**Background**

Reconnaissance units need a picture from above, by day and night, from an aircraft that one soldier carries on foot. The product is a folding electric quadcopter with a stabilised day and thermal camera under its nose. The units fly and repair the aircraft themselves and pay for the spares. About 120 a year are wanted.

**Goals**

- Hover for 42 minutes (0.7 h) on one battery.
- Weigh no more than 4.5 kg at take-off, camera included.
- Fold into a space of 450 x 450 x 300 mm, and fit a 1.4 m circle with the rotors turning.
- Unfold, fold and change batteries by hand, in gloves, without tools. The battery must not go in upside down.
- Aim the camera from 15 degrees above the horizon to straight down, hold it level through 40 degrees of roll each way, and slew at 120 degrees a second.
- Sense obstacles ahead, behind, above and on both sides, also in darkness and dust.
- Let a unit's workshop replace a broken arm or leg with hand tools within 30 minutes, without soldering.

**Constraints**

- Land on rough ground with 120 mm under belly and camera. One foot must bear 30 N sideways when the aircraft drifts at touchdown.
- Work in rain and blown dust.
- Send live video to the units' existing 2.4 GHz ground stations.
- Building cost: 12,000 euros complete, of which at most 2,500 for the purpose-made mechanical pieces. Tooling is written off over the first year's 120 aircraft.

# The design

**What 42 minutes and a rucksack ask for**

The mass budget is 3.4 kg. Adding up the pieces gives about 3.9 kg, an estimate until one is weighed, so I size the loads for 3.9 kg. Hovering then takes 3.9 x 9.81 / 4 = 9.6 N a rotor. Full throttle gives 28 N, or 2.9 times the weight in all. The worst structural cases are 28 N at the end of an arm and 30 N sideways at a foot.

**Rotors, battery and the 1.4 m circle**

1. *Four 472 mm propellers.* The rotors stand on a rectangle of 612 x 486 mm, a diagonal of 781 mm, so the tips sweep 781 + 472 = 1,253 mm. Front and rear discs clear each other by 14 mm in plan. I estimate 420 W in hover, of which 30 W is electronics. Propellers of 381 mm would fold smaller, but induced power rises as diameter falls: 390 x 472 / 381 + 30 = 513 W, which empties the battery in 38 minutes.

2. *Direct-drive motors.* Torque follows thrust, so hover needs 0.6 x 9.6 / 28 = 0.21 N m against 0.45 N m rated. No gears are needed.

3. *Eighteen 21700 cells, six in series and three in parallel.* They hold 18 x 3.6 V x 5 Ah = 324 Wh. Twelve cells would save 0.41 kg, but 216 Wh at about 350 W lasts only 37 minutes. With four motors at 17 A, each cell gives 68 / 3 = 23 A of its 45 A.

**Arms that pass each other**

4. *Fold pins that lean 20 degrees.* The front arms lie 24 mm above the rear ones. With upright pins that would be all that separates them when folded, yet each folded leg lies 28 mm under its own tube, so the front legs would meet the rear tubes. On leaning pins each rotor moves (245 x sin 127 + 17.5 x 1.6) x sin 20 = 77 mm, the front ones up and the rear ones down. The price is an order: rear arms fold first.

5. *Carbon tubes, 20 x 18 mm.* At the sleeve's mouth full thrust gives 28 N x 199 mm = 5.6 N m, or 21 MPa on a section modulus of 270 mm³. Strength doesn't set the size; stiffness and the leads inside do.

6. *A milled 7075 hinge with a cone lock.* At the hinge the moment is 28 x 245 = 6.9 N m. A winged screw drives a cone into the tongue and takes up the play. A plain latch would need clearance, which the rotor's distance would magnify. For carrying, three disc springs press the joint to 1.5 N m of drag. An arm of about 0.3 kg, centred 0.2 m out, needs 0.6 N m. Base and sleeve are symmetric top to bottom, so one spare of each serves all four corners.

7. *Leads through the hinge.* They cross it as one jacketed bundle. Folding draws 17.5 mm x 127 degrees = 39 mm from a slack loop in the hull, and a shock cord pulls it back. The liners have 11.4 mm bores, which pass the power plug, so an arm comes out without soldering.

**Legs that lock metal to metal**

8. *A sprung bolt between two plates.* At the foot 30 N x 157 mm = 4.7 N m. At 7.1 mm from the pivot that is 660 N, on two contacts of 2.15 x 1.7 mm: 90 MPa, which suits 7075 but not printed nylon. So 2.2 mm metal plates are set into the printed bracket. One leg holds the radio's dipole, away from the carbon arm.

**One shell that carries the arms**

9. *Printed PA12 hull and cover, with a 1.2 mm aluminium deck.* A stack of carbon plates would carry the arms too, but would still need a rainproof shell around it. Here the shoulders hold the hinge bases, and lids, ties and frames lead their load into floor and deck. Cost decides the process: moulds at an assumed 40,000 euros would add 333 euros to each of the first 120 aircraft, over an eighth of the mechanical budget.

10. *Battery from behind.* It slides on rails onto foam pads and a floating 120 A plug. Two quarter-turn latches hold it, and an off-centre rib refuses it upside down. A hatch in the belly would cut through the floor that carries the arms' load.

**A camera that needs little torque**

11. *Two direct-drive axes.* The aircraft itself turns in yaw, so a third axis would add mass for little gain. Reaching 120 degrees a second in 0.05 s takes 42 rad/s². Tilt: 0.5 x 0.077 kg x (0.026 m)² x 42 = 1.1 mN m, against 12 rated. Roll: at most 0.24 kg x (0.03 m)² x 42 = 9 mN m, against 40. Brass weights balance the head, and end stops guard the leads, so no slip ring is needed.

12. *Five radars* look ahead, behind, up and to both sides. Cameras would be blind in darkness and dust.

**Making 120 a year**

- Hull, cover, battery case, pod cups, leg brackets and gimbal shells: PA12, powder printed. Closed hollows need holes to let the powder out; the ones under the hinge sockets are 7 mm. The gimbal's seats for caps and trunnions are machined afterwards.
- Hinges, hubs, lock plates and leg bolts: milled 7075. Motor mounts: milled 6061.
- Deck, controller tray, gimbal plate and ground plane: flat laser-cut 5052.
- Pins, followers, bushes, gimbal caps and shafts: turned. The hinge pins are hardened and ground.
- Bought: carbon tubes, blades, motors, controllers, cells, cameras, radars, radio, bearings, dampers, fans and connectors.

**Assembly and service**

1. Set inserts, side radars and bay pads in the hull; screw in the hinge bases.
2. Build each arm with motor, controller, lamp and leg; pin it in and set its drag.
3. Hang the gimbal on four dampers through its boot.
4. Load the deck, lower it in and plug the cables from above.
5. Plug in the cover's leads, which have service loops, and close it with eight screws on a foam gasket.
6. Weld and insulate the cell block, then slide it into its case. Test without propellers, and fit them last.

For an arm: open the cover, unplug, free the shock cord, back out the lock screw, take off the pin's nut and the pin, and draw the arm off.

**Check against the brief**

The model doesn't yet contain the seals for battery and hinges, the exhaust's filter, the wider camera tilt, nor the larger pack and the stiffer frame that the tests below may call for. Hover time, those seals and that filter, the tilt, the cost, the frame's vibration and the trial of the leg bolt's thumb piece hold up its release.

- Hover, 42 minutes: to be tested. 324 Wh / 420 W is 46 minutes. If 420 W holds only at 3.4 kg, the heavier aircraft gets about 38 and misses. Unless it hovers on 460 W or less when weighed and flown, the pack must grow to 24 cells, and the larger hull, longer legs and any stiffening of the frame may together add 0.1 kg at most. At 4.4 kg it then takes 390 x (4.4 / 3.4)^1.5 + 30 = 604 W, and 432 Wh last 43 minutes: so little to spare that this aircraft must be weighed and flown too. These times use all the rated energy, but cells give less under load, and landing needs a reserve. Below 98% the larger pack misses too. The usable share must be measured and the 460 W multiplied by it; if the larger pack then falls short, it needs cells with more energy for their mass.
- Mass, 4.5 kg: met on paper, at 3.4 kg budgeted and about 3.9 kg summed. With 24 cells it may reach 4.4 kg, too near the limit to call before it is weighed.
- Folded space: met, at about 370 x 370 x 260 mm with the blades turned inward.
- 1.4 m circle: met, 1,253 mm.
- By hand, in gloves: to be tested. The lock's wing is 14 mm across and the battery's loop 36 x 25 mm. The leg bolt's thumb piece stands 6.5 mm proud and ends in a pad of 8 x 3 mm, because 2.5 mm would give a gloved thumb too little to pull on. That leaves 0.5 mm to the motor mount above the folded leg, so it can't grow further, and it must be tried in gloves.
- Battery upside down: met, by the rib, which stands 3 mm proud where the pack has 0.6 mm of play.
- Camera: angles met with the aircraft level, 20 degrees up to 90 down and 45 of roll each way. Over 5 degrees nose down it can't reach 15 above the horizon, and nose up it can't look straight down, so the tilt's range and end stops must be widened by the pitch in flight. The motors have torque for 120 degrees a second.
- Obstacles: radars face all five directions; their range in dust is to be tested. No radar looks straight down.
- Repair in 30 minutes: no soldering; the time is to be tested.
- Ground clearance, 120 mm: met, about 132 mm at the belly's front edge. The aircraft stands 3.1 degrees nose down, because equal legs hang from arms at two heights.
- 30 N at a foot: to be tested. The metal lock bears it along the arm; the printed fork, and a load across the arm, need a proof load.
- Rain and dust: missed, because the battery's mouth has no seal. The battery's cap needs a lip seal all round, and the mouth a deeper rim for the seal to press on than the 1.6 mm wall. Still to be worked out are the seal's way round the rib, which runs out through the mouth, and how much stiffer it makes the battery to push home. Gasket, boot and filter guard the seam, the gimbal's opening and the air inlet. The hinges' 11.4 mm bores are open round their 5.4 mm bundles and need wipers that let these slide; the exhaust's bare slots need a filter. The motors are open, so their windings are coated and their bearings sealed. All of this is to be tested.
- Video to the ground stations: to be tested, once the buyer has named the protocol that the 2.4 GHz radio must share.
- Cost: not costed. Quotes must be summed against 12,000 euros, and those for purpose-made pieces with tooling against 2,500.
- Vibration: one frame mode is estimated near 50 Hz, close to the rotors' 52 Hz in hover. The first airframe must be checked for it. If the mode is there, the shoulders or the arm tubes, whichever prove softer, must be stiffened until it lies clear above the hover speed, which 24 cells would raise to 52 x √(4.4 / 3.9) = 55 Hz, at some cost in mass: a cracked arm would drop the aircraft.

design.py (build123d, millimetres) builds the pieces and their assembly, and ends with product, the parts list, where each made piece names the folder of its shop programs. Its other words: bodies: what moves as one, the first standing still; joins: how the copies of a body hold; joints: a tree, each at 0 in the pose drawn; stops: copies that meet at the end of a range; followers: pushed along until they touch; springs: their two ends; cables: drawn only; order: each copy with the way it comes from, and how far; show: about six seconds of the product at work; yearly: how many are made in a year; spec: the ratings, loads, sizes and flows of such a product; drives: what moves each axis; tools: tool points with their payload; balances: it walks, flies, swims or balances. Part 1 of 4:

FILE: design.py
"""Folding reconnaissance quadcopter. The fuselage's frame: nose toward -y, aircraft's left +x, z = 0 under the rear feet; STANCE sets it on the floor."""

import functools
import math
from typing import NamedTuple

from build123d import *


# ---- Layout
ROTOR_X, ROTOR_Y = 306, 243
ARM_ANGLE = 37  # from the cross axis
REAR_Z, FRONT_Z = 185, 209  # tube axes; the front arms lie higher, so that the arms pack one above the other
ARM_L = 245  # fold pin to rotor
HINGE_TILT = 20  # front arms rise as they fold, rear arms drop
FOLD = 90 + ARM_ANGLE
TUBE_D, TUBE_BORE = 20, 18
TUBE_SEAT, BARREL_D = 20.05, 23
PRINT_FIT = 0.3  # play of a printed seat
WAVE_PRELOAD = 0.3  # what a wave washer is squeezed by
BOND, STRETCH = 0.02, 0.97  # play of a seat for retaining compound; a rubber cap's bore to its tube

# ---- Arm hinge: x along the arm, y toward the pin, z along the pin
PIN_Y, PIN_D, KNUCKLE_R = 17.5, 4, 5.5
BASE_HALF, BASE_BACK, LOCK_FACE = 12, -7, -22
CLEVIS_HALF, CLEVIS_SIDE, CLEVIS_CORNER, CLEVIS_DEPTH, CLEVIS_LEAD = 9.02, -10.5, 2.2, 4.7, 0.5
SPIGOT_HALF, SPIGOT_END, SPIGOT_FILLET = 14.5, -48, 3.2
SPIGOT_SLOT, SPIGOT_WINDOW = (-10, 7.5), (-39, -16, 9, 4.5)
SHOULDER_SCREWS = [(x, y) for x in (-12, -43.5) for y in (-11, 11)]
SHOULDER_TOP, SHOULDER_SEAT, SHOULDER_TAP = 16, 15.2, 9
TONGUE_HALF, TONGUE_SIDE = 8, -9.5
SLEEVE_START, SLEEVE_FLOOR, SLEEVE_END = 6, 8, 46
SLEEVE_EAR, SLEEVE_BOSS, SLEEVE_WINDOW = 43, 37, (21, 22, 6)
BOSS_D, BOSS_TOP = 7, 13
EAR_Y, EAR_R, EAR_HALF, EAR_HOLE = 14.6, 3, 3.5, 2.9
SLIT, SAW_D, SAW_Y, SLEEVE_SLIT = 1, 32, 24.5, 27
HINGE_WAY, LINER, LINER_FLARE = 12.5, (11.4, 5.5), 1  # cable bore; bore and length of its liners, which pass an XT30 plug
BUSH_D, BUSH_L = 5.5, 4  # wrapped bush ISO 3547
FRICTION_WASHER, THRUST_WASHER = (9, 4.2, 1), (9, 4.2, 0.5)  # outside, bore, thickness; over and under the tongue, they leave 0.5 of the clevis free
CHEEK_HOLE, FOLLOWER_FLANGE, FOLLOWER_STAND = 7.5, (10, 1.2), 0.5  # the follower slides in the lower cheek, takes up what the clevis has to spare, and bears on the tongue outside the bush's seat
FOLLOWER_L = BASE_HALF + FOLLOWER_STAND + FOLLOWER_FLANGE[1] - TONGUE_HALF - THRUST_WASHER[2]
DISC, DISCS, DISC_SQUEEZE = (10, 4.2, 0.6, 0.25), 3, 0.19  # outside, bore, thickness, cone; nested, they press with 1,500 N
DISC_STACK = DISCS * DISC[2] + DISC[3] - DISC_SQUEEZE
PIN_PLAY, PIN_HEAD, PIN_SOCKET, PIN_RELIEF, PIN_COLLAR = 0.03, (9, 2.2), (2.5, 1.5), (7.1, 0.6), 2.7
PIN_SHANK, PIN_NECK, PIN_L, PIN_PITCH, PIN_WASHER = 27.1, (3, 1.1), 34.2, 0.7, (9, 4.3, 0.8)  # its tail is M4
LOCK_M, LOCK_PITCH, LOCK_TURNS, LOCK_STAND = 6, 1, 3.25, 1  # its collar stands off, so that the cone seats first
LOCK_DOG, LOCK_THREAD, LOCK_RELIEF, LOCK_L = 4.7, 12.6, (4.6, 7), 16
LOCK_SEAT, LOCK_CONE, LOCK_PILOT, LOCK_HOLE = 4.5, 60, 3, 3.2
LOCK_COLLAR, LOCK_WING = 2.5, (14, 2.5, 9.5)
KEEPER, KEEPER_AT = (2, 16, 0.4), (-3.35, -20.2)  # spring pin ISO 8752 in the lock's neck, which keeps it captive: diameter, length, wall
SCOOP_R, SCOOP_Y = 12, -24  # room for the fingers between wing and shoulder
DRAG_Y, DRAG_L, DRAG_TIP = -15, 8, (1.5, 0.75, 0.8)  # nylon tip: diameter, proud, sunk

# ---- Pod: origin on the rotor axis, x outward
POD_D, POD_TOP, POD_SEAM, POD_BOTTOM, POD_WALL, POD_FLOOR = 49.5, 8, 4, -13, 1.8, 1.2
MOUNT_START, MOUNT_FLOOR, MOUNT_END, MOUNT_RAMP, MOUNT_SLIT = -62, -35, -20, -30, -41
MOUNT_WAY = (HINGE_WAY, -2.5)  # cable bore and its height
MOUNT_EYE, MOUNT_CHAMFER = 14, 0.8
MOUNT_SLOT = (3, 16, 14, 5.5)  # motor leads and cooling air
CUP_SCREWS = [(-11, -16.5), (-11, 16.5)]
CUP_SEAT, CUP_BOSS = -8.5, 7.5
WINDOW_W, WINDOW_H, WINDOW_T, WINDOW_R, WINDOW_BACK = 11, 12, 4, 2.5, 20.2
LIGHT_BOARD, LIGHT_X, LAMP_DROP = (20, 14, 1), 17.4, 2.2
ESC_SIZE, ESC_X, ESC_PAD, ESC_GAP = (23, 20, 6), 1.5, (20, 16, 2), 1.5
COAX_X, COAX_HOLE, DRAIN_D = -42.5, 4, 3  # the hole passes a U.FL plug

# ---- Motor and propeller
MOTOR_D, MOTOR_BASE_D, MOTOR_BASE_H, MOTOR_H = 46.5, 47.5, 8, 31.5
MOTOR_PCD, MOTOR_SHAFT, PROP_SCREW_Y = 25, 4, 6
STATOR_D, STATOR_SLOTS, MAGNETS = 40, 18, 24
HUB_Z = POD_TOP + MOTOR_H
HUB_T, HUB_W, HUB_D, HUB_POST, PIVOT_X, PIVOT_HOLE = 2.5, 12, 19, 6, 18, 3.2
LINK_T, LINK_END, LINK_EYE, LINK_WAIST = 2, 5.5, (9, 5.2, 4.5), 3.2
ROOT_T, ROOT_R, WASHER_T = 4, 6, 0.5
PIVOT_BUSH = (5, 3.2, ROOT_T + 2 * WASHER_T)  # outside, bore, length
BLADE_ROWS = [  # along, leading edge (y, z), trailing edge (y, z), thickness
    (4, 5.5, 0, -5.5, 0, 3.8), (10, 7, 0.2, -6.5, -0.1, 3.8), (18, 11, 1.5, -9.5, -1.2, 3.6), (30, 16.5, 3.4, -20, -6, 3.2), (45, 19, 4.1, -28, -10.5, 2.8),
    (72, 18, 3.9, -27, -8.1, 2.4), (104, 15.5, 3.5, -22.5, -4.9, 2.1), (140, 12.5, 2.8, -17.5, -2.2, 1.8), (175, 10, 2.3, -13, -0.9, 1.4),
    (200, 7, 2, -10, -0.1, 1.1), (212, 3, 1.6, -8.5, 0.3, 0.8), (218, -3, 0.9, -7.5, 0.4, 0.5)]

# ---- Leg: origin on its pivot
LEG_X, LEG_Z, LEG_SPLAY = -44, -28, 2
LEG_L = REAR_Z + LEG_Z
FORK_R, FORK_HALF, FORK_GAP, FORK_FLOOR = 9.5, 7.5, 4.15, -8.1
TONGUE_R, LEG_TONGUE_HALF, LUG_T = 7.95, 4.05, 5
NUT_ROOM = 8.4  # under the bracket's lugs, for a 5 mm socket ISO 2725 on the pinch nuts
LOCK_PLATE_T, TANG_TOP, TANG_HOLE, TANG_FIT = 2.2, 15.3, 2.3, 0.1  # two plates make the tongue; their tangs are bonded and screwed into the bracket
TONGUE_STOP, PLATE_GAP = FORK_FLOOR + 0.03, LEG_TONGUE_HALF - LOCK_PLATE_T
BRACKET_SCREW, SMALL_HEAD = (5.5, 12.7), (4.6, 1.4)  # x, z; counterbore of a small screw
SOCKET_D, SOCKET_TOP, SOCKET_SEAT, SOCKET_END = 15, -13, -21, -32
LEG_D, LEG_BORE, FOOT_D, FOOT_H, FOOT_SOLE = 8, 6, 12, 15, 3
LEG_PIVOT = 4.5  # reamed
LEG_BUSH = (LEG_PIVOT - 0.05, 3.2, 2 * FORK_GAP)
BOLT_T, BOLT_SIDES, BOLT_END, BOLT_TRAVEL = 8, (-3.3, 1.9), -17, 2.8  # the down-lock
THUMB_T, FIN_T, FIN_R, FIN_SLOT = 5, 2.9, 4.2, (-0.4, BOLT_TRAVEL + 0.1)  # the bolt's fin rides on the pivot's bush, between the plates
BOLT_TIP, BOLT_THUMB = (1.6, -5.35), (-12, -9.2, -11.7)  # half width, height; end, top, bottom
BOLT_PAD = (-16, -11.2, 3)  # the thumb piece's pad: end, start, height; folded, it clears the motor mount by 0.5
BOLT_FOLDED, BOLT_RAMP = 1.6, 55  # how far it stays drawn in the notch of the folded leg, and that notch's flank
BOLT_SPRING, BOLT_SEAT = (3, 0.45, 10, 11.5), (3.3, -10.3)  # outside, wire, coils, free length; its hole in the bolt
LEAD_X, LEAD_SLANT, LEAD_HOLE = 6, 14, 3.2  # way of the antenna lead and its plug past the pivot
COIL_R, COIL_TOP, COIL_PITCH, COIL_TURNS = 8, -61, 3, 2  # the lead's service coil gives 25 mm, and folding the leg takes 12
STUB_FLANGE, STUB_END = (11, -41.5, -44.5), -54
HOUSING_ROWS = [(8.5, -44.5), (9.5, -46), (10, -53), (13.8, -59), (15.3, -63.5), (15.3, -82), (14.3, -85)]  # radius, height
COLLAR, COLLAR_POCKET = (27.5, 25, -85, -108.5), (20, -92)  # pocket: bore, floor
COLLAR_DRAIN = COLLAR_POCKET[1] + DRAIN_D / 2 + 0.2  # height of the weep hole for the rain that follows the lead down the stub
RADOME_D, RADOME_BORE, RADOME_TOP, RADOME_FOOT = 18, 16, -98, (21, 12)
ANTENNA_L = LEG_L - 0.5  # its wider foot meets the floor sooner

# ---- Fuselage
WALL = 1.6
GASKET_T, GASKET_GAP = 1, 0.7
HULL_W, HULL_REAR, HULL_FRONT, BELLY, SEAM = 62, 112, -102, 151, 231
CHEEK = [(HULL_W, -104), (51, -117), (44, -117), (34, HULL_FRONT)]
ROOF, ROOF_W, EAVES = 284, 48, [(60, 263), (HULL_W, 250)]
BROW, CREST, NOSE, JAW = (ROOF_W, -76, ROOF), (24, -138, ROOF), (38, -171, 257), (59, -106)
CHIN_BACK, CHIN_FRONT, CHIN_TIP = (-103, 215), (-158, 227), -174
FRONT_SHOULDER, FRONT_SHOULDER_BOTTOM = (-22, 28), 188  # from the arm's axis, positive toward the nose
FAIRING = [(BASE_BACK, -22, 242), (BASE_BACK, 13, 252), (-85, -20, 272), (BASE_BACK, 28, 243), (-48, 40, 275)]
REAR_SHOULDER, REAR_SHOULDER_BOTTOM = (-20, 12, 31), 154
RIB, RIB_PITCH, SHOULDER_RIB_PITCH = 0.9, 5.5, 6.6
TURRET_Y, TURRET_H, TURRET_BASE, TURRET_TOP = 78, 14, (25, 11.5), (21.5, 10)
NOSE_BOX, TAIL_BOX = (21, -180, 235, 281), (20.5, 168, 225, 265)  # half width, end, bottom, top
WEDGE, WEDGE_Y = [(HULL_W, 224), (76, 210), (77, 205), (HULL_W, 167)], (-29, 12)
RADAR, RADAR_T, RADAR_PROUD, RADAR_FRAME, RADAR_BLEND = 36, 6, 1.5, 41, 1.8
NOSE_SCREW, SIDE_SCREWS, SCREW_Z = (29, -165), (8, 84), 235
FLANK_SCREW, PRY_NOTCH = (11.5, 165.5), (14, 4, 2, 0.8)  # y, z; from the jaw, width, height, depth
RECESS = (33, -92, 155, 214)  # half width, back, bottom, top
BUTTON = (38, 248)

# ---- Inside the fuselage
DECK_T, DECK_W, DECK_REAR, DECK_NOSE = 1.2, 50, 98, (38, -149)
DECK_X, DECK_ROWS = 46, (-106, -87, -12, 35, 86)
DECK_SCREWS = [(x, y) for x in (-DECK_X, DECK_X) for y in DECK_ROWS]
FRAME_T, FRAME_TOP, FRAME_ROWS = 2.2, SEAM - DECK_T - 2, DECK_ROWS[-2:]
FRAME_EYE, EYE_COLLAR = (48, REAR_Z, 12), (15, 5)  # the rear arms' bundles slide through here: x, z, bore; outside, length
WEB, LID_Y, LID_WAY, LID_HOLES = 1.2, (-114, -10), (45, 59, -71, -20), [(52, -97), (74, -100), (103, -69)]  # the lid of a front shoulder; its holes let the powder out
TIE = [(HULL_W, -91), (HULL_W, -29), (41, -47), (41, -91)]  # carries a front shoulder's floor on to the bay's wall
BUNDLE_D, FRONT_LANE, REAR_LANE, FRONT_DROP, REAR_DROP = 5.4, 54.5, 46, -66, -38  # x of the arms' slack loops, and y where they go down
BAY_WINDOWS, TAIL_FLANGE = [(-43, -3), (3, 30), (40, 81), (89, 103)], (7, 234)  # depth and height of the flange that steadies the tail box
DRAINS = [(-50, -100), (0, -85), (50, -100)]
POWDER_HOLE = (8.5, -19, 7)  # across, height, bore
CORD_EYES = {-1: (56.5, 31.5, 200), 1: (REAR_LANE, -78, 155)}  # of the front and the rear arms' shock cords
DECK_SLOT, RADAR_LEAD = (-96, 24, 7), 12  # of the gimbal's leads: y, length, width; how far above its middle a side radar's lead leaves it
INLET, FILTER, FILTER_LEDGE = (-128, 9, 18), (46, 22, 3), 1  # y, slots, their length
BOOT_HOLE, BOOT_BEAD, BOOT_FILM, BOOT_ROLL, BOOT_LIP = 44, (2, 1.2), 0.4, (19.7, 6, 1.5), 2.5  # bead: over the hole, thick; roll: radius, behind the wall's face, its own radius
SPACER_H, DAMPER_D, DAMPER_BELLY, DAMPER_H, DAMPER_STUD = 8, 8, 11, 8, 6
POWER_BOARD, POWER_Y, POWER_HOLES = (84, 70, 1.6), -57, (76, 62)
BATTERY_PORT, GIMBAL_PORT, CONTROLLER_PORT = (7, -16), (28, -30), (2.5, 30)  # places on the power board
COMPUTER_PORT, RADIO_PORT, SUPPLY_PORTS = (-24, -30), (-22, 30), [(-12, 30), (32, -19)]
POWER_PORTS, CONTROL_PORTS, PORT_X = {-1: -6, 1: 12}, {-1: 3, 1: 22}, 35  # to the front and the rear arms
COMPUTER, COMPUTER_Y, COMPUTER_HOLES, COMPUTER_H = (70, 44, 1.6), -122, (62, 36), 6.6
SINK, SINK_BASE, SINK_H, SINK_FINS, SINK_FIN, SINK_LAND = 36, 2, 10, (-17.4, -7, -3.5, 0, 3.5, 7, 17.4), 1.2, 5
FAN, FAN_T, FAN_HOLES, FAN_BORE, EXHAUST_Y = 30, 10, 24, 27.6, 140
TRAY, TRAY_T, TRAY_Y, TRAY_HOLES = (70, 56), 1.5, 16, (60, 46)
AUTOPILOT, AUTOPILOT_HOLES = (42, 52, 17), 30.5
RADIO, RADIO_Y, RADIO_HOLES, RADIO_SINK = (60, 40, 13), 76, (52, 32), (35, 35, 6)
GROUND_PLANE, GROUND_T, GROUND_HOLES, GROUND_Z = (70, 58), 0.8, (62, 44), 276.5
RECEIVER = (34, 34, 14)

# ---- Battery
CELL_D, CELL_L, CELL_PITCH, SERIES, PARALLEL = 21.2, 70.2, 22.2, 6, 3  # 21700 cells
CELL_Y, PACK_Z = 40.5, 188.8
PACK_W, PACK_H, PACK_FRONT, PACK_REAR, PACK_WALL, PACK_PLAY = 79, 70.6, -48, 110, 1.4, 0.3
PACK_NOSE, BAY_MOUTH, PACK_KEY = 2.5, 1, (22, 25, 3)  # lead-ins; the rib that refuses a pack upside down: from x, to x, height
BAY_W, BAY_LOW = PACK_W / 2 + PACK_PLAY, PACK_Z - PACK_H / 2 - 0.05  # the rails carry the pack at the plug's height
BAY_HIGH = BAY_LOW + PACK_H + 2 * PACK_PLAY
PULL_LOOP = (36, 25)  # room for two gloved fingers
HOLDER_T, HOLDER_X, STOP_RIB = 7, 26.5, (30.5, 23)  # rib: x, and how far from the middle height it begins
HOLDER = (SERIES * CELL_PITCH + 0.8, PARALLEL * CELL_PITCH + 0.8)
BAR_T, BAR_W, INSULATOR_T = 0.3, 13, 0.25
TAPS = [(2.5, 8, 11), (-2.5, -8, 11), (0.5, -17, 5), (-0.5, 17, 5)]  # windows of the insulators: cells from the middle, height, width
PROTECTION, RETURN_Z = (57, 56, 5), -CELL_PITCH / 2
PLUG, PLUG_NOSE, PLUG_SHROUD, PLUG_BACK = (24, 12), 10, 1.7, -70  # the socket's nose, and how far it stands out; the plug's wall and rear end
BULKHEAD, PLUG_SCREW, GROMMET = (-64, -58), 20, (12, 8, 1.8, 1.5)  # outside, hole, flange, panel
LATCH_X, LATCH_L, LATCH_HALF, LATCH_T, LATCH_RIB = 46, 15, 5.5, 4.4, (6, 14, 1.2, 4)  # rib: from, to, half width, height
LATCH_SECTOR, LATCH_HEEL, LATCH_DETENT, LATCH_DIMPLE, LATCH_LEAD = 13, 3.2, 9.5, 3.8, 0.6
PLUNGER, PLUNGER_COLLAR, PLUNGER_PROUD, BALL_D = (6, 7), (6.5, 1), 0.4, 5
BALL_TOP = WASHER_T + BALL_D / 2 - math.sqrt(BALL_D ** 2 - LATCH_DIMPLE ** 2) / 2  # above the hull, in a dimple
BAY_PAD, BAY_PAD_X, BAY_PAD_GAP = (10, 14, 4), 31.5, 2.8

# ---- Gimbal: origin where roll and tilt cross, y aft
GIMBAL = (0, -148, 185)
TILT = 17
HEAD_R, HEAD_HALF, HEAD_BEVEL, HEAD_SPLIT, HEAD_FACE, HEAD_WALL = 26, 20.5, 4, -10, -19, 1.6
FACE_OUTLINE = [(14, 22), (18.5, 17), (18.5, -5), (10, -23)]
DAY, DAY_D, THERMAL_Z, THERMAL_D = (8.5, 12.5), 11, -9, 19
HEAD_SCREW = (15.5, 1.5)
DAY_BEZEL, THERMAL_BEZEL, BEZEL_H, BEZEL_HOLES = 15.5, 27, 0.5, (1.2, 24.2)  # holes: diameter, circle
CHEEK_IN, CHEEK_OUT, CHEEK_R, MOTOR_CHEEK_R = 21, 25.5, 13.5, 17.5
DRUM_R, DRUM_FRONT, DRUM_BACK, DRUM_SCREW = 25.5, 24.5, 35, (30, 18)  # screws: y, angle from level
CAP_SEATS, CAP_H = (31, 21), 11  # of the motor's cap on the left and the encoder's on the right, bored in line
CAP_RIMS = ((35, 2.5, 15), (24, 1.5, 13))  # diameter, height, crown
CAP_PRESS, CAP_SCREW, CAP_SPOT = 0.08, (2.25, 4), (2.1, 0.3)  # the set screw's place along the cap and its length; the flat that it bears on
TILT_SPRING = (8.8, 7.2, 0.1, 0.7, 0.5)  # wave washer behind the right bearing's outer ring, which slides: outside, bore, sheet, gap, squeeze
WEIGHT, WEIGHT_ANGLES = (15.5, 58, 5), (33, 53)  # inner radius, arc, thickness; where they balance the head
SPREADER, SPREADER_ARC, CORE_PAD = (-12.5, 9, 0.8), (-108, 50), (18, 10, 4.5)  # from x, to x, thickness
TILT_MOTOR, TILT_ENCODER = (28, 18, 0.8, 5), (18, 10)  # stator, rotor, from, to; reader, ring
TILT_BEARING, TILT_BEARING_Z = (4, 5.6, 7.4, 9, 4), 5.2  # 684
TRUNNION_D, TRUNNION_SEAT, TRUNNION_IN, TRUNNION_BORE, TRUNNION_COLLAR = 6, 5.9, -5.5, 3, (8, -0.5, 0.3)
FLEX_Z, FLEX_SLOT = 1.7, 2.5  # the leads are laid in, with their plugs on
ROLL_BEARING, ROLL_BEARING_Y = (10, 12.9, 16.1, 19, 5), 37  # 6800
ROLL_FLANGE, ROLL_PCD, ROLL_BORE, ROLL_END = (22, 31.5, 35), 16, 6, 62
HOUSING_TAP, HOUSING_DRILL, HOUSING_POCKET = 5.5, 7, (11.5, 21.5, 3, 8.8)  # pocket: radii, half the web, depth
ROLL_MOTOR = (32, 17, 50, 57)
ROLL_CLIP = (9.6, 60, 1)  # DIN 471
HOUSING_D, HOUSING_TAIL_D, HOUSING_Y, HOUSING_PCD = 46, 35, (36, 46, 66), 40.5
TILT_RANGE, ROLL_RANGE, OVERRUN = (-20, 90), 45, 5  # the end stops lie a little beyond the controller's range
TILT_PEG, ROLL_PIN = (11, 14, 12), (2, 6, 15, 33.5)  # from x, to x, angle; diameter, length, radius, tip
GIMBAL_PLATE, GIMBAL_DAMPERS = (56, 52, 2), (48, 45)


class Arm(NamedTuple):
    name: str
    x: int  # 1 on the left
    y: int  # 1 at the rear
    hub: int  # the hub's angle to the arm
    blades: tuple  # each folded blade's angle to the hub's own radius

    @property
    def hand(self):  # 1: anticlockwise from above
        return self.x * self.y

    @property
    def side(self):  # 1: the pin lies to the left, looking outward
        return -self.hand


ARMS = [Arm("front right", -1, -1, 99, (74, -113)), Arm("front left", 1, -1, 116, (72, -115)), Arm("rear left", 1, 1, 99, (88, -99)), Arm("rear right", -1, 1, 99, (87, -100))]


# ---- Places
ALONG_X, ALONG_Y, OVER = Plane.YZ.location, Rot(-90, 0, 0), Rot(180, 0, 0)
SIN, COS = math.sin(math.radians(ARM_ANGLE)), math.cos(math.radians(ARM_ANGLE))
FOOT_Y = ROTOR_Y + (LEG_X + LEG_L * math.sin(math.radians(LEG_SPLAY))) * SIN
PITCH = math.degrees(math.atan((FRONT_Z - REAR_Z) / (2 * FOOT_Y)))  # on four equal legs it stands nose down
STANCE = Rot(PITCH, 0, 0) * Pos(0, 0, (REAR_Z - FRONT_Z) / 2 + 0.2)


def pod_at(arm):
    return Pos(arm.x * ROTOR_X, arm.y * ROTOR_Y, REAR_Z if arm.y > 0 else FRONT_Z) * Rot(0, 0, math.degrees(math.atan2(arm.y * SIN, arm.x * COS)))


def upright_at(arm):
    """The hinge with z up along its pin."""
    return pod_at(arm) * Pos(-ARM_L, 0, 0) * Rot(arm.x * HINGE_TILT, 0, 0)


def hinge_at(arm):
    """The hinge with y toward its pin: turned over on two of the arms."""
    return upright_at(arm) * (OVER if arm.side < 0 else Location())


def hub_at(arm):
    return pod_at(arm) * Pos(0, 0, HUB_Z) * Rot(0, 0, arm.hub)


def pivots_at(arm):
    return [hub_at(arm) * Rot(0, 0, turn) * Pos(PIVOT_X, 0, HUB_T) for turn in (0, 180)]


def blades_at(arm):
    return [at * Pos(0, 0, WASHER_T + ROOT_T / 2) * Rot(0, 0, turn) for at, turn in zip(pivots_at(arm), arm.blades)]


def leg_at(arm):
    return pod_at(arm) * Pos(LEG_X, 0, LEG_Z) * Rot(0, -LEG_SPLAY, 0)


def by_shoulder(end, along, across, z):
    """A point beside a left arm's hinge; end is -1 at the nose and 1 at the tail, and across runs that way."""
    return (ROTOR_X + (along - ARM_L) * COS - across * SIN, end * (ROTOR_Y + (along - ARM_L) * SIN + across * COS), z)


def facing(point, normal):
    """z along the normal, x level."""
    level = Vector(0, 0, 1).cross(Vector(normal))
    return Plane(point, x_dir=level if level.length > 1e-6 else (1, 0, 0), z_dir=normal).location


def both(half):
    return (-half, half)


def corners(size, y=0):
    return [(i * size[0] / 2, y + j * size[1] / 2) for i in (-1, 1) for j in (-1, 1)]


def circle_of(pcd, count, start=90):
    return [(pcd / 2 * math.cos(math.radians(start + 360 * k / count)), pcd / 2 * math.sin(math.radians(start + 360 * k / count))) for k in range(count)]


def side_radar_at(x):
    (x0, z0), (x1, z1) = WEDGE[2:]
    out = Vector(x * (z0 - z1), 0, x1 - x0).normalized()
    return facing(Vector(x * (x0 + x1) / 2, sum(WEDGE_Y) / 2, (z0 + z1) / 2) + out * RADAR_PROUD, out)


def shoulder_screw_at(x):
    a, b = Vector(by_shoulder(-1, BASE_BACK, FRONT_SHOULDER[1], SCREW_Z)), Vector(*JAW, SCREW_Z)
    middle = (a + b) / 2
    return facing((x * middle.X, middle.Y, SCREW_Z), (x * (a.Y - b.Y), b.X - a.X, 0))


SIDE_RADARS = [side_radar_at(x) for x in (-1, 1)]
COVER_RADARS = [facing((0, -121.5, ROOF + 5), (0, 0, 1)), facing((0, NOSE_BOX[1] - 6, 259), (0, -1, 0)), facing((0, TAIL_BOX[1] + 4, sum(TAIL_BOX[2:]) / 2), (0, 1, 0))]
WALL_SCREWS = [*(facing((x * HULL_W, y, SCREW_Z), (x, 0, 0)) for x in (-1, 1) for y in SIDE_SCREWS), *(shoulder_screw_at(x) for x in (-1, 1))]
COVER_SCREWS = [*WALL_SCREWS, *(Pos(x * NOSE_SCREW[0], NOSE_SCREW[1], SEAM + WALL) for x in (-1, 1))]
FLANK_SCREWS = [facing((x * HULL_W, *FLANK_SCREW), (x, 0, 0)) for x in (-1, 1)]
CHIN_SLOPE = (CHIN_FRONT[1] - CHIN_BACK[1]) / (CHIN_BACK[0] - CHIN_FRONT[0])
INLET_AT = facing((0, INLET[0], CHIN_BACK[1] + CHIN_SLOPE * (CHIN_BACK[0] - INLET[0])), (0, CHIN_SLOPE, 1))
EXHAUST_AT = Pos(0, EXHAUST_Y, TAIL_BOX[2] + WALL)
BUTTON_AT = Pos(BUTTON[0], HULL_REAR, BUTTON[1]) * ALONG_Y
LATCHES = [Pos(x * LATCH_X, HULL_REAR, PACK_Z) * ALONG_Y * Rot(0, 0, 90 + 90 * x) for x in (-1, 1)]
PLUNGERS = [at * Pos(-LATCH_DETENT, 0, PLUNGER_PROUD) for at in LATCHES]
BAY_PLUG = Pos(0, BULKHEAD[1], PACK_Z) * ALONG_Y
PLUG_EARS = [BAY_PLUG * Pos(x, 0) for x in both(PLUG_SCREW)]
PACK = Pos(0, 0, PACK_Z)
CELL_COLUMNS = [CELL_Y + (k - (SERIES - 1) / 2) * CELL_PITCH for k in range(SERIES)]
CELL_ROWS = [(k - (PARALLEL - 1) / 2) * CELL_PITCH for k in range(PARALLEL)]
YOKE = Pos(*GIMBAL)
ROLL = YOKE * ALONG_Y
HEAD = YOKE * Rot(TILT, 0, 0)
LENS = HEAD * Pos(0, HEAD_FACE, 0) * ALONG_Y * Rot(0, 0, 180)  # z into the head, y up
CAPS = [YOKE * facing((x * CHEEK_IN, 0, 0), (x, 0, 0)) * Rot(0, 0, 90 - 90 * x) for x in (1, -1)]
TRUNNIONS = [HEAD * facing((x * CHEEK_IN, 0, 0), (x, 0, 0)) * Rot(0, 0, 90 - 90 * x) for x in (1, -1)]
CAP_SCREWS = [YOKE * Pos(x * (CHEEK_IN + CAP_SCREW[0]), 0, CAP_SPOT[1] - seat / 2 - CAP_SCREW[1]) * OVER for x, seat in zip((1, -1), CAP_SEATS)]
DRUM_SCREWS = [Pos(0, DRUM_SCREW[0]) * Rot(0, x * 90 + z * DRUM_SCREW[1], 0) * Pos(0, 0, DRUM_R - 0.3 - SMALL_HEAD[1]) for x in (1, -1) for z in (1, -1)]
BRACKET_SCREWS = [facing((-y * BRACKET_SCREW[0], y * (FORK_HALF - SMALL_HEAD[1]), BRACKET_SCREW[1]), (0, y, 0)) for y in (-1, 1)]
DAMPER_SEAT = HOUSING_Y[1] + GIMBAL_PLATE[2] + DAMPER_H
GIMBAL_FEET = [ROLL * Pos(x, y, DAMPER_SEAT) * OVER for x, y in corners(GIMBAL_DAMPERS)]
TRAY_FEET = [Pos(x, y, SEAM) for x, y in corners(TRAY_HOLES, TRAY_Y)]
SPACERS = [Pos(x, y, SEAM) for x, y in corners(POWER_HOLES, POWER_Y) + corners(COMPUTER_HOLES, COMPUTER_Y)]
SINK_AT = Pos(0, COMPUTER_Y, SEAM + SPACER_H + COMPUTER_H)
FAN_AT = SINK_AT * Pos(0, 0, SINK_H)
TRAY_AT = Pos(0, TRAY_Y, SEAM + DAMPER_H)


# ---- Features that many pieces use
LOW = (Align.CENTER, Align.CENTER, Align.MIN)
CUT = Mode.SUBTRACT


def rod(d, z0, z1, mode=Mode.ADD):
    with Locations((0, 0, min(z0, z1))):
        Cylinder(d / 2, abs(z1 - z0), align=LOW, mode=mode)


def bore(d, z0, z1):
    rod(d, z0, z1, CUT)


def taper(d0, z0, d1, z1, mode=CUT):
    """A countersink or lead-in, from z0 up to z1."""
    with Locations((0, 0, z0)):
        Cone(d0 / 2, d1 / 2, z1 - z0, align=LOW, mode=mode)


def block(x, y, z, mode=Mode.ADD):
    with Locations((min(x), min(y), min(z))):
        Box(*(abs(b - a) for a, b in (x, y, z)), align=Align.MIN, mode=mode)


def mirrored(half):
    return [*half, *((-x, y) for x, y in reversed(half))]


def outline(points, plane=Plane.XY, inset=0):
    with BuildSketch(plane) as sketch:
        Polygon(*points, align=None)
        if inset:
            offset(amount=-inset, kind=Kind.INTERSECTION)
    return sketch.sketch


def rounded(w, h, r, z=0):
    with BuildSketch(Plane.XY.offset(z)) as sketch:
        RectangleRounded(w, h, r)
    return sketch.sketch


def turn(points, mode=Mode.ADD):
    """Revolves (radius, z) points about z."""
    revolve(outline(points, Plane.XZ), Axis.Z, mode=mode)


def sector(radii, z, angles, mode=Mode.ADD):
    """A piece of a ring about z."""
    with BuildPart(mode=Mode.PRIVATE) as ring:
        revolve(outline([(radii[0], z[0]), (radii[1], z[0]), (radii[1], z[1]), (radii[0], z[1])], Plane.XZ.rotated((0, 0, angles[0]))), Axis.Z, angles[1] - angles[0])
    add(ring.part, mode=mode)


def facet(a, b, c, inside):
    """The plane through three corners, facing away from a point inside."""
    a = Vector(a)
    normal = (Vector(b) - a).cross(Vector(c) - a)
    return Plane(a, z_dir=normal if normal.dot(a - Vector(inside)) > 0 else -normal)


def side_facet(a, b, inside):
    return facet((a[0], a[1], 0), (b[0], b[1], 0), (a[0], a[1], 1), inside)


def pair(plane):
    return [plane, Plane((-plane.origin.X, plane.origin.Y, plane.origin.Z), z_dir=(-plane.z_dir.X, plane.z_dir.Y, plane.z_dir.Z))]


def faceted(x, y, z, facets, inset=0):
    """A block trimmed by its facets; with an inset, the room behind them."""
    with BuildPart() as solid:
        block(x, y, z)
        for plane in facets:
            split(bisect_by=plane.offset(-inset), keep=Keep.BOTTOM)
    return solid.part


def small_screw_seat():
    """Counterbore and pilot hole of a 2.2 x 4.5 tapping screw."""
    bore(SMALL_HEAD[0], 0, 3)
    bore(1.8, -5.2, 0)


def left_and_right(part):
    return [part, part.mirror(Plane.YZ)]


# ---- Fuselage
INSIDE = (0, 0, SEAM)
NOSE_SIDES = pair(side_facet(JAW, NOSE, INSIDE))


def front_shoulder_sides():
    inside = by_shoulder(-1, -30, 0, SEAM)
    back, front = (by_shoulder(-1, BASE_BACK, across, 0) for across in FRONT_SHOULDER)
    return [side_facet(back, front, inside), side_facet(back, by_shoulder(-1, -50, FRONT_SHOULDER[0], 0), inside), side_facet(front, JAW, inside)]


def front_shoulder(inset=0):
    return faceted((HULL_W - 8 - inset, 130), (-125, -10), (FRONT_SHOULDER_BOTTOM + inset, SEAM), front_shoulder_sides(), inset)


def rear_shoulder(inset=0):
    near, top, bottom = REAR_SHOULDER
    inside, hinge = by_shoulder(1, -30, 0, REAR_Z), Plane(upright_at(ARMS[2]))
    facets = [side_facet(by_shoulder(1, BASE_BACK, near, 0), by_shoulder(1, BASE_BACK, top, 0), inside),
              side_facet(by_shoulder(1, BASE_BACK, near, 0), by_shoulder(1, -50, near, 0), inside),
              hinge.offset(SHOULDER_TOP),
              facet(by_shoulder(1, BASE_BACK, top, 207), by_shoulder(1, BASE_BACK, bottom, REAR_SHOULDER_BOTTOM), (HULL_W, HULL_REAR, 217), inside)]
    return faceted((HULL_W - 1 - inset, 130), (20, HULL_REAR - inset), (REAR_SHOULDER_BOTTOM + inset, SEAM - 6), facets, inset)


def chin(inset=0):
    slope = facet((0, *CHIN_BACK), (1, *CHIN_BACK), (0, *CHIN_FRONT), (0, -130, SEAM))
    belly = Plane((0, 0, CHIN_FRONT[1]), z_dir=(0, 0, -1))
    tip = NOSE[1] + inset if inset else CHIN_TIP  # the room ends where the cover's does
    sides = [side.offset(-inset) for side in NOSE_SIDES]  # its rims carry the nose, and are twice the wall
    with BuildPart() as solid:
        add(faceted(both(HULL_W - inset), (tip, HULL_FRONT + 1 + 2 * inset), (CHIN_BACK[1] - 1 + inset, SEAM), [*sides, slope], inset))
        add(faceted(both(HULL_W), (tip, CHIN_FRONT[0] + 10), (CHIN_FRONT[1], SEAM), [*sides, belly], inset))
    return solid.part


def radar_frame(depth):
    with BuildPart() as frame:
        extrude(rounded(RADAR_FRAME, RADAR_FRAME, 4, -RADAR_PROUD), -depth)
        chamfer(frame.edges().group_by(Axis.Z)[-1], 1)
    return frame.part


def radar_skirt(roof, foot):
    """Blends a frame into the roof."""
    side, corner = RADAR_FRAME + 2 * RADAR_BLEND, 4 + RADAR_BLEND
    with BuildPart() as skirt:
        extrude(rounded(side, side, corner, foot), roof + RADAR_BLEND - foot)
        chamfer(skirt.edges().group_by(Axis.Z)[-1], RADAR_BLEND + 0.2)
    return skirt.part


def radar_pocket(lead=0):
    with BuildPart() as pocket:
        extrude(rounded(RADAR + 0.4, RADAR + 0.4, 1.7), -RADAR_T)
        with Locations((0, lead)):
            rod(8, -RADAR_T - 4, 0)  # lead
    return pocket.part


def hull_ribs():
    """The ribs of the left flank: upright behind the radar, slanted under the front shoulder, upright and level on the cheek, level on the rear shoulder."""
    with BuildPart() as ribs:
        with BuildSketch(Plane.YZ.offset(HULL_W - 0.5)):
            with Locations((9, BELLY + 38)), GridLocations(RIB_PITCH, 0, 14, 1):
                Rectangle(2.6, 72)
            Polygon((-30, BELLY), (36, BELLY), (36, 205), (WEDGE_Y[1], 225), (WEDGE_Y[1], WEDGE[-1][1] - 2), (-30, WEDGE[-1][1] - 2), align=None, mode=Mode.INTERSECT)
        extrude(amount=RIB + 0.5)
        with BuildSketch(Plane.YZ.offset(HULL_W - 0.5)):
            with Locations(Pos(-78, 168) * Rot(0, 0, -40)), GridLocations(RIB_PITCH, 0, 11, 1):
                Rectangle(2.6, 80)
            Polygon((-102, BELLY + 2), (-58, BELLY + 2), (-58, 182), (-102, 182), align=None, mode=Mode.INTERSECT)
        extrude(amount=RIB + 0.5)
        (x0, y0), (x1, y1) = CHEEK[:2]
        with Locations(facing(((x0 + x1) / 2, (y0 + y1) / 2, BELLY), (y0 - y1, x1 - x0, 0))):
            with GridLocations(4, 0, 4, 1):
                block(both(1), (2, 25), (-0.5, RIB))
            with Locations((0, 30.5)), GridLocations(0, 3.2, 1, 3):
                block(both(7), both(0.9), (-0.5, RIB))
        with Locations(facing(by_shoulder(1, BASE_BACK, REAR_SHOULDER[0], 174.5), (SIN, -COS, 0))):
            with GridLocations(0, SHOULDER_RIB_PITCH, 1, 6):
                block((-62, -7), both(2.2), (-0.5, RIB))
            block((-5.5, -0.5), (-17, 1), (-0.5, 4))  # bumper
    return ribs.part


def shoulder_braces():
    """The lid and the tie that close the left front shoulder to a box."""
    near, far, front, back = LID_WAY
    with BuildPart() as braces:
        with BuildSketch(Plane.XY.offset(FRAME_TOP - WEB)):
            with Locations((BAY_W, LID_Y[0])):
                Rectangle(90, LID_Y[1] - LID_Y[0], align=Align.MIN)
            with Locations((near, front)):
                RectangleRounded(far - near, back - front, 4, align=Align.MIN, mode=CUT)
            with Locations(*LID_HOLES):
                Circle(POWDER_HOLE[2] / 2, mode=CUT)
        with BuildSketch(Plane.XY.offset(FRONT_SHOULDER_BOTTOM)):
            Polygon(*TIE, align=None)
            with Locations((FRONT_LANE - 1, FRONT_DROP)):
                Circle(FRAME_EYE[2] / 2, mode=CUT)
        extrude(amount=WEB)
    return braces.part


def make_hull():
    plan = mirrored([(HULL_W, HULL_REAR), *CHEEK])
    recess_w, recess_y, recess_low, recess_high = RECESS
    with BuildPart() as room:
        extrude(outline(plan, Plane.XY.offset(BELLY + WALL), WALL), SEAM - BELLY - WALL, dir=(0, 0, 1))
        add([chin(WALL), *left_and_right(front_shoulder(WALL)), *left_and_right(rear_shoulder(WALL))])
        for x in (-1, 1):
            hollow = [(HULL_W - 3 * WALL, WEDGE[0][1]), *WEDGE, (HULL_W - 3 * WALL, WEDGE[-1][1])]
            extrude(outline([(x * a, z) for a, z in hollow], Plane.XZ.offset(-WEDGE_Y[0] - WALL), WALL), WEDGE_Y[1] - WEDGE_Y[0] - 2 * WALL, dir=(0, 1, 0))
        add(left_and_right(shoulder_braces()), mode=CUT)
        with Locations(*map(upright_at, ARMS)):
            block((SPIGOT_END, 0), both(SPIGOT_HALF + 2.5), (-BASE_HALF - 2.5, SHOULDER_TOP), CUT)  # walls of the hinge sockets
            block((SPIGOT_END, SPIGOT_END + WALL), both(32), (-36, SHOULDER_TOP), CUT)  # and their diaphragms
        with Locations(*(upright_at(arm) * Pos(SPIGOT_END, arm.side * POWDER_HOLE[0], POWDER_HOLE[1]) * ALONG_X for arm in ARMS)):
            rod(POWDER_HOLE[2], -1, WALL + 1)  # empties the hollow under a socket
        for x in (-1, 1):  # frames that lead the arms' bending into deck and floor
            block((x * recess_w, x * 78), (recess_y, recess_y + FRAME_T), (175, FRAME_TOP), CUT)
            for y in FRAME_ROWS:
                block((x * BAY_W, x * (HULL_W + 2)), (y - FRAME_T / 2, y + FRAME_T / 2), (BELLY, FRAME_TOP), CUT)
        block(both(recess_w + WALL), (HULL_FRONT - 5, recess_y + WALL), (BELLY, recess_high + WALL), CUT)
        with Locations(*(hinge_at(arm) * ALONG_Y for arm in ARMS)):
            bore(2 * (SCOOP_R + WALL), SCOOP_Y - 20, SCOOP_Y + WALL)
    with BuildPart() as hull:
        extrude(outline(plan, Plane.XY.offset(BELLY)), SEAM - BELLY, dir=(0, 0, 1))
        add([chin(), *left_and_right(front_shoulder()), *left_and_right(rear_shoulder())])
        for x in (-1, 1):
            extrude(outline([(x * a, z) for a, z in WEDGE], Plane.XZ.offset(-WEDGE_Y[0])), WEDGE_Y[1] - WEDGE_Y[0], dir=(0, 1, 0))
        add(room.part, mode=CUT)
        with Locations(*SIDE_RADARS):
            block(both(RADAR / 2 + 1.5), both(RADAR / 2 + 1.5), (-RADAR_T - 1.5, -RADAR_PROUD - 1))
            add(radar_pocket(RADAR_LEAD), mode=CUT)

        # sockets of the hinge bases
        with Locations(*map(upright_at, ARMS)):
            block((SPIGOT_END - 1, 0), both(SPIGOT_HALF + 0.2), both(BASE_HALF + PRINT_FIT / 2), CUT)
            add(socket_mouth(), mode=CUT)
            with Locations(*SHOULDER_SCREWS):
                bore(3.4, 0, SHOULDER_TOP)
                bore(6.3, SHOULDER_SEAT, SHOULDER_TOP + 1)
        with Locations(*map(upright_at, ARMS[:2])), Locations(*SHOULDER_SCREWS):
            bore(6.3, SHOULDER_TOP, SHOULDER_TOP + 9)  # through the lids
        with Locations(*(hinge_at(arm) * ALONG_Y for arm in ARMS)):
            bore(2 * SCOOP_R, SCOOP_Y - 20 + WALL, SCOOP_Y)

        # gimbal recess
        block(both(recess_w), (HULL_FRONT - 5, recess_y), (recess_low, recess_high), CUT)
        with Locations(ROLL):
            bore(BOOT_HOLE, DAMPER_SEAT, DAMPER_SEAT + 3)
        with Locations(*GIMBAL_FEET):
            rod(8, -6, 0)
            bore(4, -6, 0)  # inserts

        # battery bay
        for x in (-1, 1):
            block((x * BAY_W, x * (BAY_W + 1.6)), (recess_y + WALL, HULL_REAR - 1), (BELLY + 1, FRAME_TOP))
            block((x * (BAY_W - 7), x * BAY_W), (PACK_FRONT, HULL_REAR - 1), (BELLY + 1, BAY_LOW))
            block((x * (BAY_W - 3), x * BAY_W), (PACK_FRONT, HULL_REAR - 1), (BAY_HIGH, BAY_HIGH + 1.6))
            block((x * (BAY_PAD_X - 4.5), x * BAY_W), (BULKHEAD[1], PACK_FRONT - BAY_PAD_GAP), (PACK_Z - 7.5, PACK_Z + 7.5))  # seat of the pad that stops the pack
            with Locations(Pos(x * FRAME_EYE[0], FRAME_ROWS[0], FRAME_EYE[1]) * ALONG_Y):
                add(frame_eye())
                bore(FRAME_EYE[2], *both(FRAME_T))
        with BuildSketch(Plane.YZ):
            for front, back in BAY_WINDOWS:
                with Locations(((front + back) / 2, PACK_Z)):
                    RectangleRounded(back - front, 54, 6)
        extrude(amount=BAY_W + 2, both=True, mode=CUT)
        block(both(BAY_W), BULKHEAD, (PACK_Z - 10, PACK_Z + 8))
        block(both(BAY_W), (BULKHEAD[0] - 10, BULKHEAD[0]), (PACK_Z - 10, PACK_Z - 7.5))
        block(both(PLUG[0] / 2 + 1), BULKHEAD, (PACK_Z - PLUG[1] / 2 - 1, PACK_Z + 8), CUT)  # open at the top: the plug lifts out with the power board
        with Locations(*PLUG_EARS):
            bore(4, BULKHEAD[0] - BULKHEAD[1], 0)
        with Locations(Pos(0, HULL_REAR, (BAY_LOW + BAY_HIGH) / 2) * ALONG_Y):
            add(bay_mouth(), mode=CUT)
        block((PACK_KEY[0] - 0.6, PACK_KEY[1] + 0.6), (HULL_REAR - WALL, HULL_REAR), (BAY_HIGH, BAY_HIGH + PACK_KEY[2]), CUT)
        with Locations(*LATCHES):
            rod(9, -7, 0)
            bore(4, -7, 0)
            block((LATCH_HEEL, LATCH_HEEL + 2), (-11, -LATCH_HALF), (0, 4))  # stops the latch, shut and open
        with Locations(*PLUNGERS):
            rod(9, -PLUNGER[1] - 1, -PLUNGER_PROUD)
            bore(PLUNGER[0] - 0.05, -PLUNGER[1] - 1, 0)
            bore(PLUNGER_COLLAR[0] + 0.2, -PLUNGER_COLLAR[1], 0)
        with Locations(*(Pos(side * x, y, z) * ALONG_X for x, y, z in CORD_EYES.values() for side in (-1, 1))):
            rod(6.5, *both(1.5))
            bore(3, *both(1.5))
        for x, y in DECK_SCREWS:
            block((math.copysign(BAY_W, x), x), (y - 2, y + 2), (FRAME_TOP - 5, FRAME_TOP))
        with Locations(*DRAINS):
            bore(DRAIN_D, BELLY, BELLY + WALL)
        with Locations(*DECK_SCREWS):
            rod(9, SEAM - DECK_T - 7, SEAM - DECK_T)
            bore(4, SEAM - DECK_T - 7, SEAM - DECK_T)

        # lip and tabs that hold the cover
        for x in (-1, 1):
            block((x * (HULL_W - WALL - 1.5), x * (HULL_W - WALL - 0.3)), (-20, HULL_REAR - 4), (SEAM, SEAM + 2.5))
            block((x * (HULL_W - WALL - 1.5), x * (HULL_W - 1)), (-20, HULL_REAR - 4), (SEAM - 2, SEAM))
        with Locations(*WALL_SCREWS):
            block(both(4), (SEAM - SCREW_Z - 4, 3.5), (-WALL - 4, -WALL))
            block(both(4), (SEAM - SCREW_Z - 4, SEAM - SCREW_Z), (-WALL - 4, -1))
        with Locations(*COVER_SCREWS[-2:]):
            rod(7, -WALL - 3.5, -WALL)
        with Locations(*COVER_SCREWS):
            bore(3, -WALL - 4, -WALL)
        with Locations(INLET_AT):  # air inlet: the filter is tucked in from below, behind a ledge
            long, wide, grille = FILTER[0] / 2, FILTER[1] / 2, FILTER_LEDGE + FILTER[2]
            block(both(long + WEB), both(wide + WEB), (WALL / 2, grille + WEB))
            block(both(long), both(wide), (FILTER_LEDGE, grille), CUT)
            block(both(long - FILTER_LEDGE), both(wide - FILTER_LEDGE), (-1, grille), CUT)
            with GridLocations(4.5, 0, INLET[1], 1):
                block(both(1.5), both(INLET[2] / 2), (grille, grille + WEB), CUT)
        add(left_and_right(hull_ribs()))
        with Locations(*FLANK_SCREWS):
            rod(5, -6.4, -1)  # blind, so that the point meets no lead
            small_screw_seat()
    return hull.part


def frame_eye():
    """A collar with rounded lips."""
    outside, length = EYE_COLLAR
    with BuildPart() as eye:
        rod(outside, *both(length / 2))
        bore(FRAME_EYE[2], *both(length / 2))
        fillet(eye.edges().filter_by(GeomType.CIRCLE).filter_by(lambda e: e.radius < outside / 2 - 0.1), 1)
    return eye.part


def bay_mouth():
    with BuildPart() as mouth:
        for grow, z in ((0, -WALL), (0, -BAY_MOUTH), (BAY_MOUTH, 0)):
            with BuildSketch(Plane.XY.offset(z)):
                Rectangle(2 * (BAY_W + grow), BAY_HIGH - BAY_LOW + 2 * grow)
        loft(ruled=True)
    return mouth.part

def socket_mouth():
    with BuildPart() as mouth:
        half = SPIGOT_HALF + 0.2
        extrude(outline([(BASE_BACK - 2.4, -half), (BASE_BACK + 0.2, -half - 2.6), (BASE_BACK + 0.2, half + 2.6), (BASE_BACK - 2.4, half)]), BASE_HALF + PRINT_FIT / 2, both=True)
    return mouth.part


def canopy(inset=0):
    slopes = [facet((x0, 0, z0), (x0, 1, z0), (x1, 0, z1), INSIDE) for (x0, z0), (x1, z1) in zip([(ROOF_W, ROOF), *EAVES], EAVES)]
    facets = [*pair(slopes[0]), *pair(slopes[1]), *pair(facet(BROW, CREST, NOSE, INSIDE)), *NOSE_SIDES, facet(CREST, NOSE, (0, *NOSE[1:]), INSIDE)]
    return faceted(both(HULL_W - inset), (NOSE[1] + inset, HULL_REAR - inset), (SEAM, ROOF - inset), facets, inset)


def fairing(inset=0):
    back, peak, root, front, ridge = (by_shoulder(-1, *p) for p in FAIRING)
    inside = by_shoulder(-1, -30, 0, SEAM)
    facets = [*front_shoulder_sides(), facet(back, peak, root, inside), facet(peak, front, ridge, inside)]
    return faceted((42 - inset, 130), (-125, -10), (SEAM, ROOF - 3 - inset), facets, inset)


def turret(inset=0):
    with BuildPart() as solid:
        for (half, corner), z in ((TURRET_BASE, ROOF - WALL), (TURRET_TOP, ROOF + TURRET_H - inset)):
            half, flat = half - inset + (0.5 if z < ROOF else 0), half - corner - 0.4 * inset
            with BuildSketch(Plane.XY.offset(z)), Locations((0, TURRET_Y)):
                Polygon(*mirrored([(flat, -half), (half, -flat), (half, flat), (flat, half)]), align=None)
        loft()
    return solid.part


def seam_band(grow=0):
    """The cover's rim, as it lies on the hull's."""
    back, front = (by_shoulder(-1, BASE_BACK, across, 0)[:2] for across in FRONT_SHOULDER)
    plan = mirrored([(HULL_W, HULL_REAR), (HULL_W, back[1] + (back[0] - HULL_W) * SIN / COS), back, front, JAW, NOSE[:2]])
    with BuildSketch(Plane.XY.offset(SEAM)) as band:
        add(outline(plan, inset=-grow))
        add(outline(plan, inset=WALL + grow), mode=CUT)
    return band.sketch


def make_cover():
    nose_w, nose_y, nose_low, nose_high = NOSE_BOX
    tail_w, tail_y, tail_low, tail_high = TAIL_BOX
    with BuildPart() as cover:
        add([canopy(), *left_and_right(fairing()), turret()])
        with Locations(Pos(0, 0, (nose_low + nose_high) / 2) * ALONG_Y):
            add(rounded_bar(2 * nose_w, nose_high - nose_low, WALL, nose_y, CREST[1]))
        with Locations((0, COVER_RADARS[0].position.Y)):
            add(radar_skirt(ROOF, nose_high - 1))
        block(both(tail_w), (HULL_REAR + 0.3, tail_y), (tail_low, tail_high))
        block(both(tail_w), (HULL_REAR - 1, HULL_REAR + 1), (SEAM, tail_high))
        add([canopy(WALL), *left_and_right(fairing(WALL)), turret(WALL)], mode=CUT)
        block(both(nose_w - WALL), (nose_y + WALL, CREST[1] + 4), (nose_low + WALL, nose_high - WALL), CUT)
        block(both(tail_w - WALL), (HULL_REAR - 3, tail_y - WALL), (SEAM + WALL, tail_high - WALL), CUT)
        block(both(tail_w - WALL), (HULL_REAR + 0.3 + WALL, tail_y - WALL), (tail_low + WALL, tail_high - WALL), CUT)
        block(both(HULL_W - 1), (HULL_REAR - WALL - TAIL_FLANGE[0], HULL_REAR - 1), (TAIL_FLANGE[1], TAIL_FLANGE[1] + WEB))
        with BuildSketch(Plane.XY.offset(tail_low)), Locations((0, EXHAUST_Y)):  # air outlet under the exhaust fan
            with GridLocations(4, 0, 7, 1):
                Rectangle(2.8, FAN)
            Circle(FAN_BORE / 2, mode=Mode.INTERSECT)
        extrude(amount=WALL, mode=CUT)
        with Locations(EXHAUST_AT), Locations(*corners((FAN_HOLES, FAN_HOLES))):
            rod(2.9, 0, 3)
        jaw, nose = Vector(*JAW), Vector(*NOSE[:2])
        along, width, height, depth = PRY_NOTCH
        for x, side in zip((1, -1), NOSE_SIDES):
            notch = jaw + (nose - jaw).normalized() * along
            with Locations(facing((x * notch.X, notch.Y, SEAM + GASKET_GAP), side.z_dir)):
                block(both(width / 2), (0, height), (-depth, 1), CUT)
        with Locations(*COVER_RADARS):
            add(radar_frame(RADAR_T))
            add(radar_pocket(), mode=CUT)
        with Locations(*COVER_SCREWS[-2:]):
            rod(10, -WALL, 28)
            bore(7.6, 20, 45)
            bore(4.8, 0, 20)
        extrude(seam_band(0.2), GASKET_GAP, dir=(0, 0, 1), mode=CUT)
        with Locations(*COVER_SCREWS):
            bore(2.4, -WALL, 1)
        with Locations(*corners(GROUND_HOLES, TURRET_Y)):
            rod(5.5, GROUND_Z, ROOF - 1)
            bore(1.8, GROUND_Z, ROOF - 1)
        with Locations(BUTTON_AT):
            bore(12 + PRINT_FIT, -WALL, 0)
    return cover.part


def make_gasket():
    with BuildPart() as gasket:
        extrude(seam_band(), GASKET_T, dir=(0, 0, 1))
    return gasket.part


def make_deck():
    with BuildPart() as deck:
        with BuildSketch() as plan:
            Polygon(*mirrored([DECK_NOSE, (DECK_W, -111), (DECK_W, -76), (DECK_W - 7, -69), (DECK_W - 7, -24), (DECK_W, -17), (DECK_W, DECK_REAR)]), align=None)
            fillet(plan.vertices(), 3)
            for y, size in ((COMPUTER_Y, (46, 36)), (POWER_Y, (60, 52)), (TRAY_Y, (44, 44)), (RADIO_Y, (40, 22))):
                with Locations((0, y)):
                    RectangleRounded(*size, 5, mode=CUT)
            with Locations(*((x, 61) for x in both(38))):
                RectangleRounded(11, 36, 5, mode=CUT)
            with Locations((0, DECK_SLOT[0])):
                SlotOverall(*DECK_SLOT[1:], mode=CUT)
            with Locations(*DECK_SCREWS, *corners(POWER_HOLES, POWER_Y), *corners(COMPUTER_HOLES, COMPUTER_Y), *corners(TRAY_HOLES, TRAY_Y), *corners(RADIO_HOLES, RADIO_Y)):
                Circle(1.7, mode=CUT)
        extrude(amount=DECK_T)
    return deck.part


def make_autopilot_tray():
    with BuildPart() as tray:
        with BuildSketch():
            RectangleRounded(*TRAY, 5)
            Circle(11, mode=CUT)
            with Locations(*corners(TRAY_HOLES), *corners((AUTOPILOT_HOLES, AUTOPILOT_HOLES))):
                Circle(1.7, mode=CUT)
            with GridLocations(2 * 25, 0, 2, 1):
                RectangleRounded(10, 32, 4, mode=CUT)
        extrude(amount=TRAY_T)
    return tray.part


def make_ground_plane():
    with BuildPart() as plane:
        with BuildSketch():
            RectangleRounded(*GROUND_PLANE, 4)
            with Locations(*corners(GROUND_HOLES)):
                Circle(1.2, mode=CUT)
            with Locations((0, -RECEIVER[1] / 2 + 5)):
                Circle(3.5, mode=CUT)
        extrude(amount=GROUND_T)
    return plane.part


def sink_profile():
    """The extrusion's section: fins, and two lands that take the fan's screws."""
    teeth = sorted([*((x, SINK_FIN) for x in SINK_FINS), *((x, SINK_LAND) for x in both(FAN_HOLES / 2))])
    comb = [p for x, w in teeth for p in ((x - w / 2, SINK_BASE), (x - w / 2, SINK_H), (x + w / 2, SINK_H), (x + w / 2, SINK_BASE))]
    return [(-SINK / 2, 0), *comb[1:-1], (SINK / 2, 0)]


def make_heat_sink():
    with BuildPart() as sink:
        extrude(outline(sink_profile(), Plane.XZ), SINK / 2, both=True)
        with Locations(*corners((FAN_HOLES, FAN_HOLES))):
            bore(3, 0, SINK_H)
    return sink.part


def make_power_board():
    with BuildPart() as board:
        extrude(rounded(*POWER_BOARD[:2], 3), POWER_BOARD[2])
        with Locations(*corners(POWER_HOLES)):
            bore(3.2, 0, POWER_BOARD[2])
        with Locations(*((x, BATTERY_PORT[1]) for x in both(BATTERY_PORT[0]))):
            bore(4.4, 0, POWER_BOARD[2])  # the battery's wires
    return board.part


# ---- Battery, all; built about the pack's middle height
def pack_body(inset=0):
    with BuildPart() as body:
        add(rounded_bar(PACK_W - 2 * inset, PACK_H - 2 * inset, 2 if inset else 3, PACK_FRONT + inset, PACK_REAR))
        chamfer(body.edges().group_by(Axis.Z)[0], PACK_NOSE - 0.5 * inset)
    return body.part


def make_battery_case():
    with BuildPart() as case:
        with Locations(ALONG_Y):
            add(pack_body())
            add(pack_body(PACK_WALL), mode=CUT)
            block(both(PLUG[0] / 2 + 2), both(PLUG[1] / 2 + 2), (PACK_FRONT, PACK_FRONT + 6))  # collar of the socket
            block(both((PLUG[0] + PRINT_FIT) / 2), both((PLUG[1] + PRINT_FIT) / 2), (PACK_FRONT, PACK_FRONT + 6), CUT)
        block(PACK_KEY[:2], (PACK_FRONT, PACK_REAR), (PACK_H / 2 - 1, PACK_H / 2 + PACK_KEY[2]))
        block(PACK_KEY[:2], (PACK_FRONT, PACK_FRONT + PACK_NOSE), (PACK_H / 2 - PACK_NOSE - 1, PACK_H / 2))
        with GridLocations(2 * STOP_RIB[0], 0, 2, 1), Locations(Location(), Rot(0, 180, 0)):  # the cells stop on these ribs, and all leads pass between them
            block(both(1), (PACK_FRONT + PACK_WALL, CELL_Y - HOLDER[0] / 2), (STOP_RIB[1], PACK_H / 2 - PACK_WALL))
        with GridLocations(2 * HOLDER_X - 2.2, 0, 2, 1), Locations(Location(), Rot(0, 180, 0)):  # and their holders run along these
            block(both(0.8), (PACK_FRONT + PACK_NOSE, CELL_Y + HOLDER[0] / 2 - 1), (HOLDER[1] / 2 - 0.6, PACK_H / 2 - 1))
    return case.part


def rounded_bar(w, h, r, z0, z1):
    with BuildPart() as bar:
        extrude(rounded(w, h, r, z0), z1 - z0)
    return bar.part
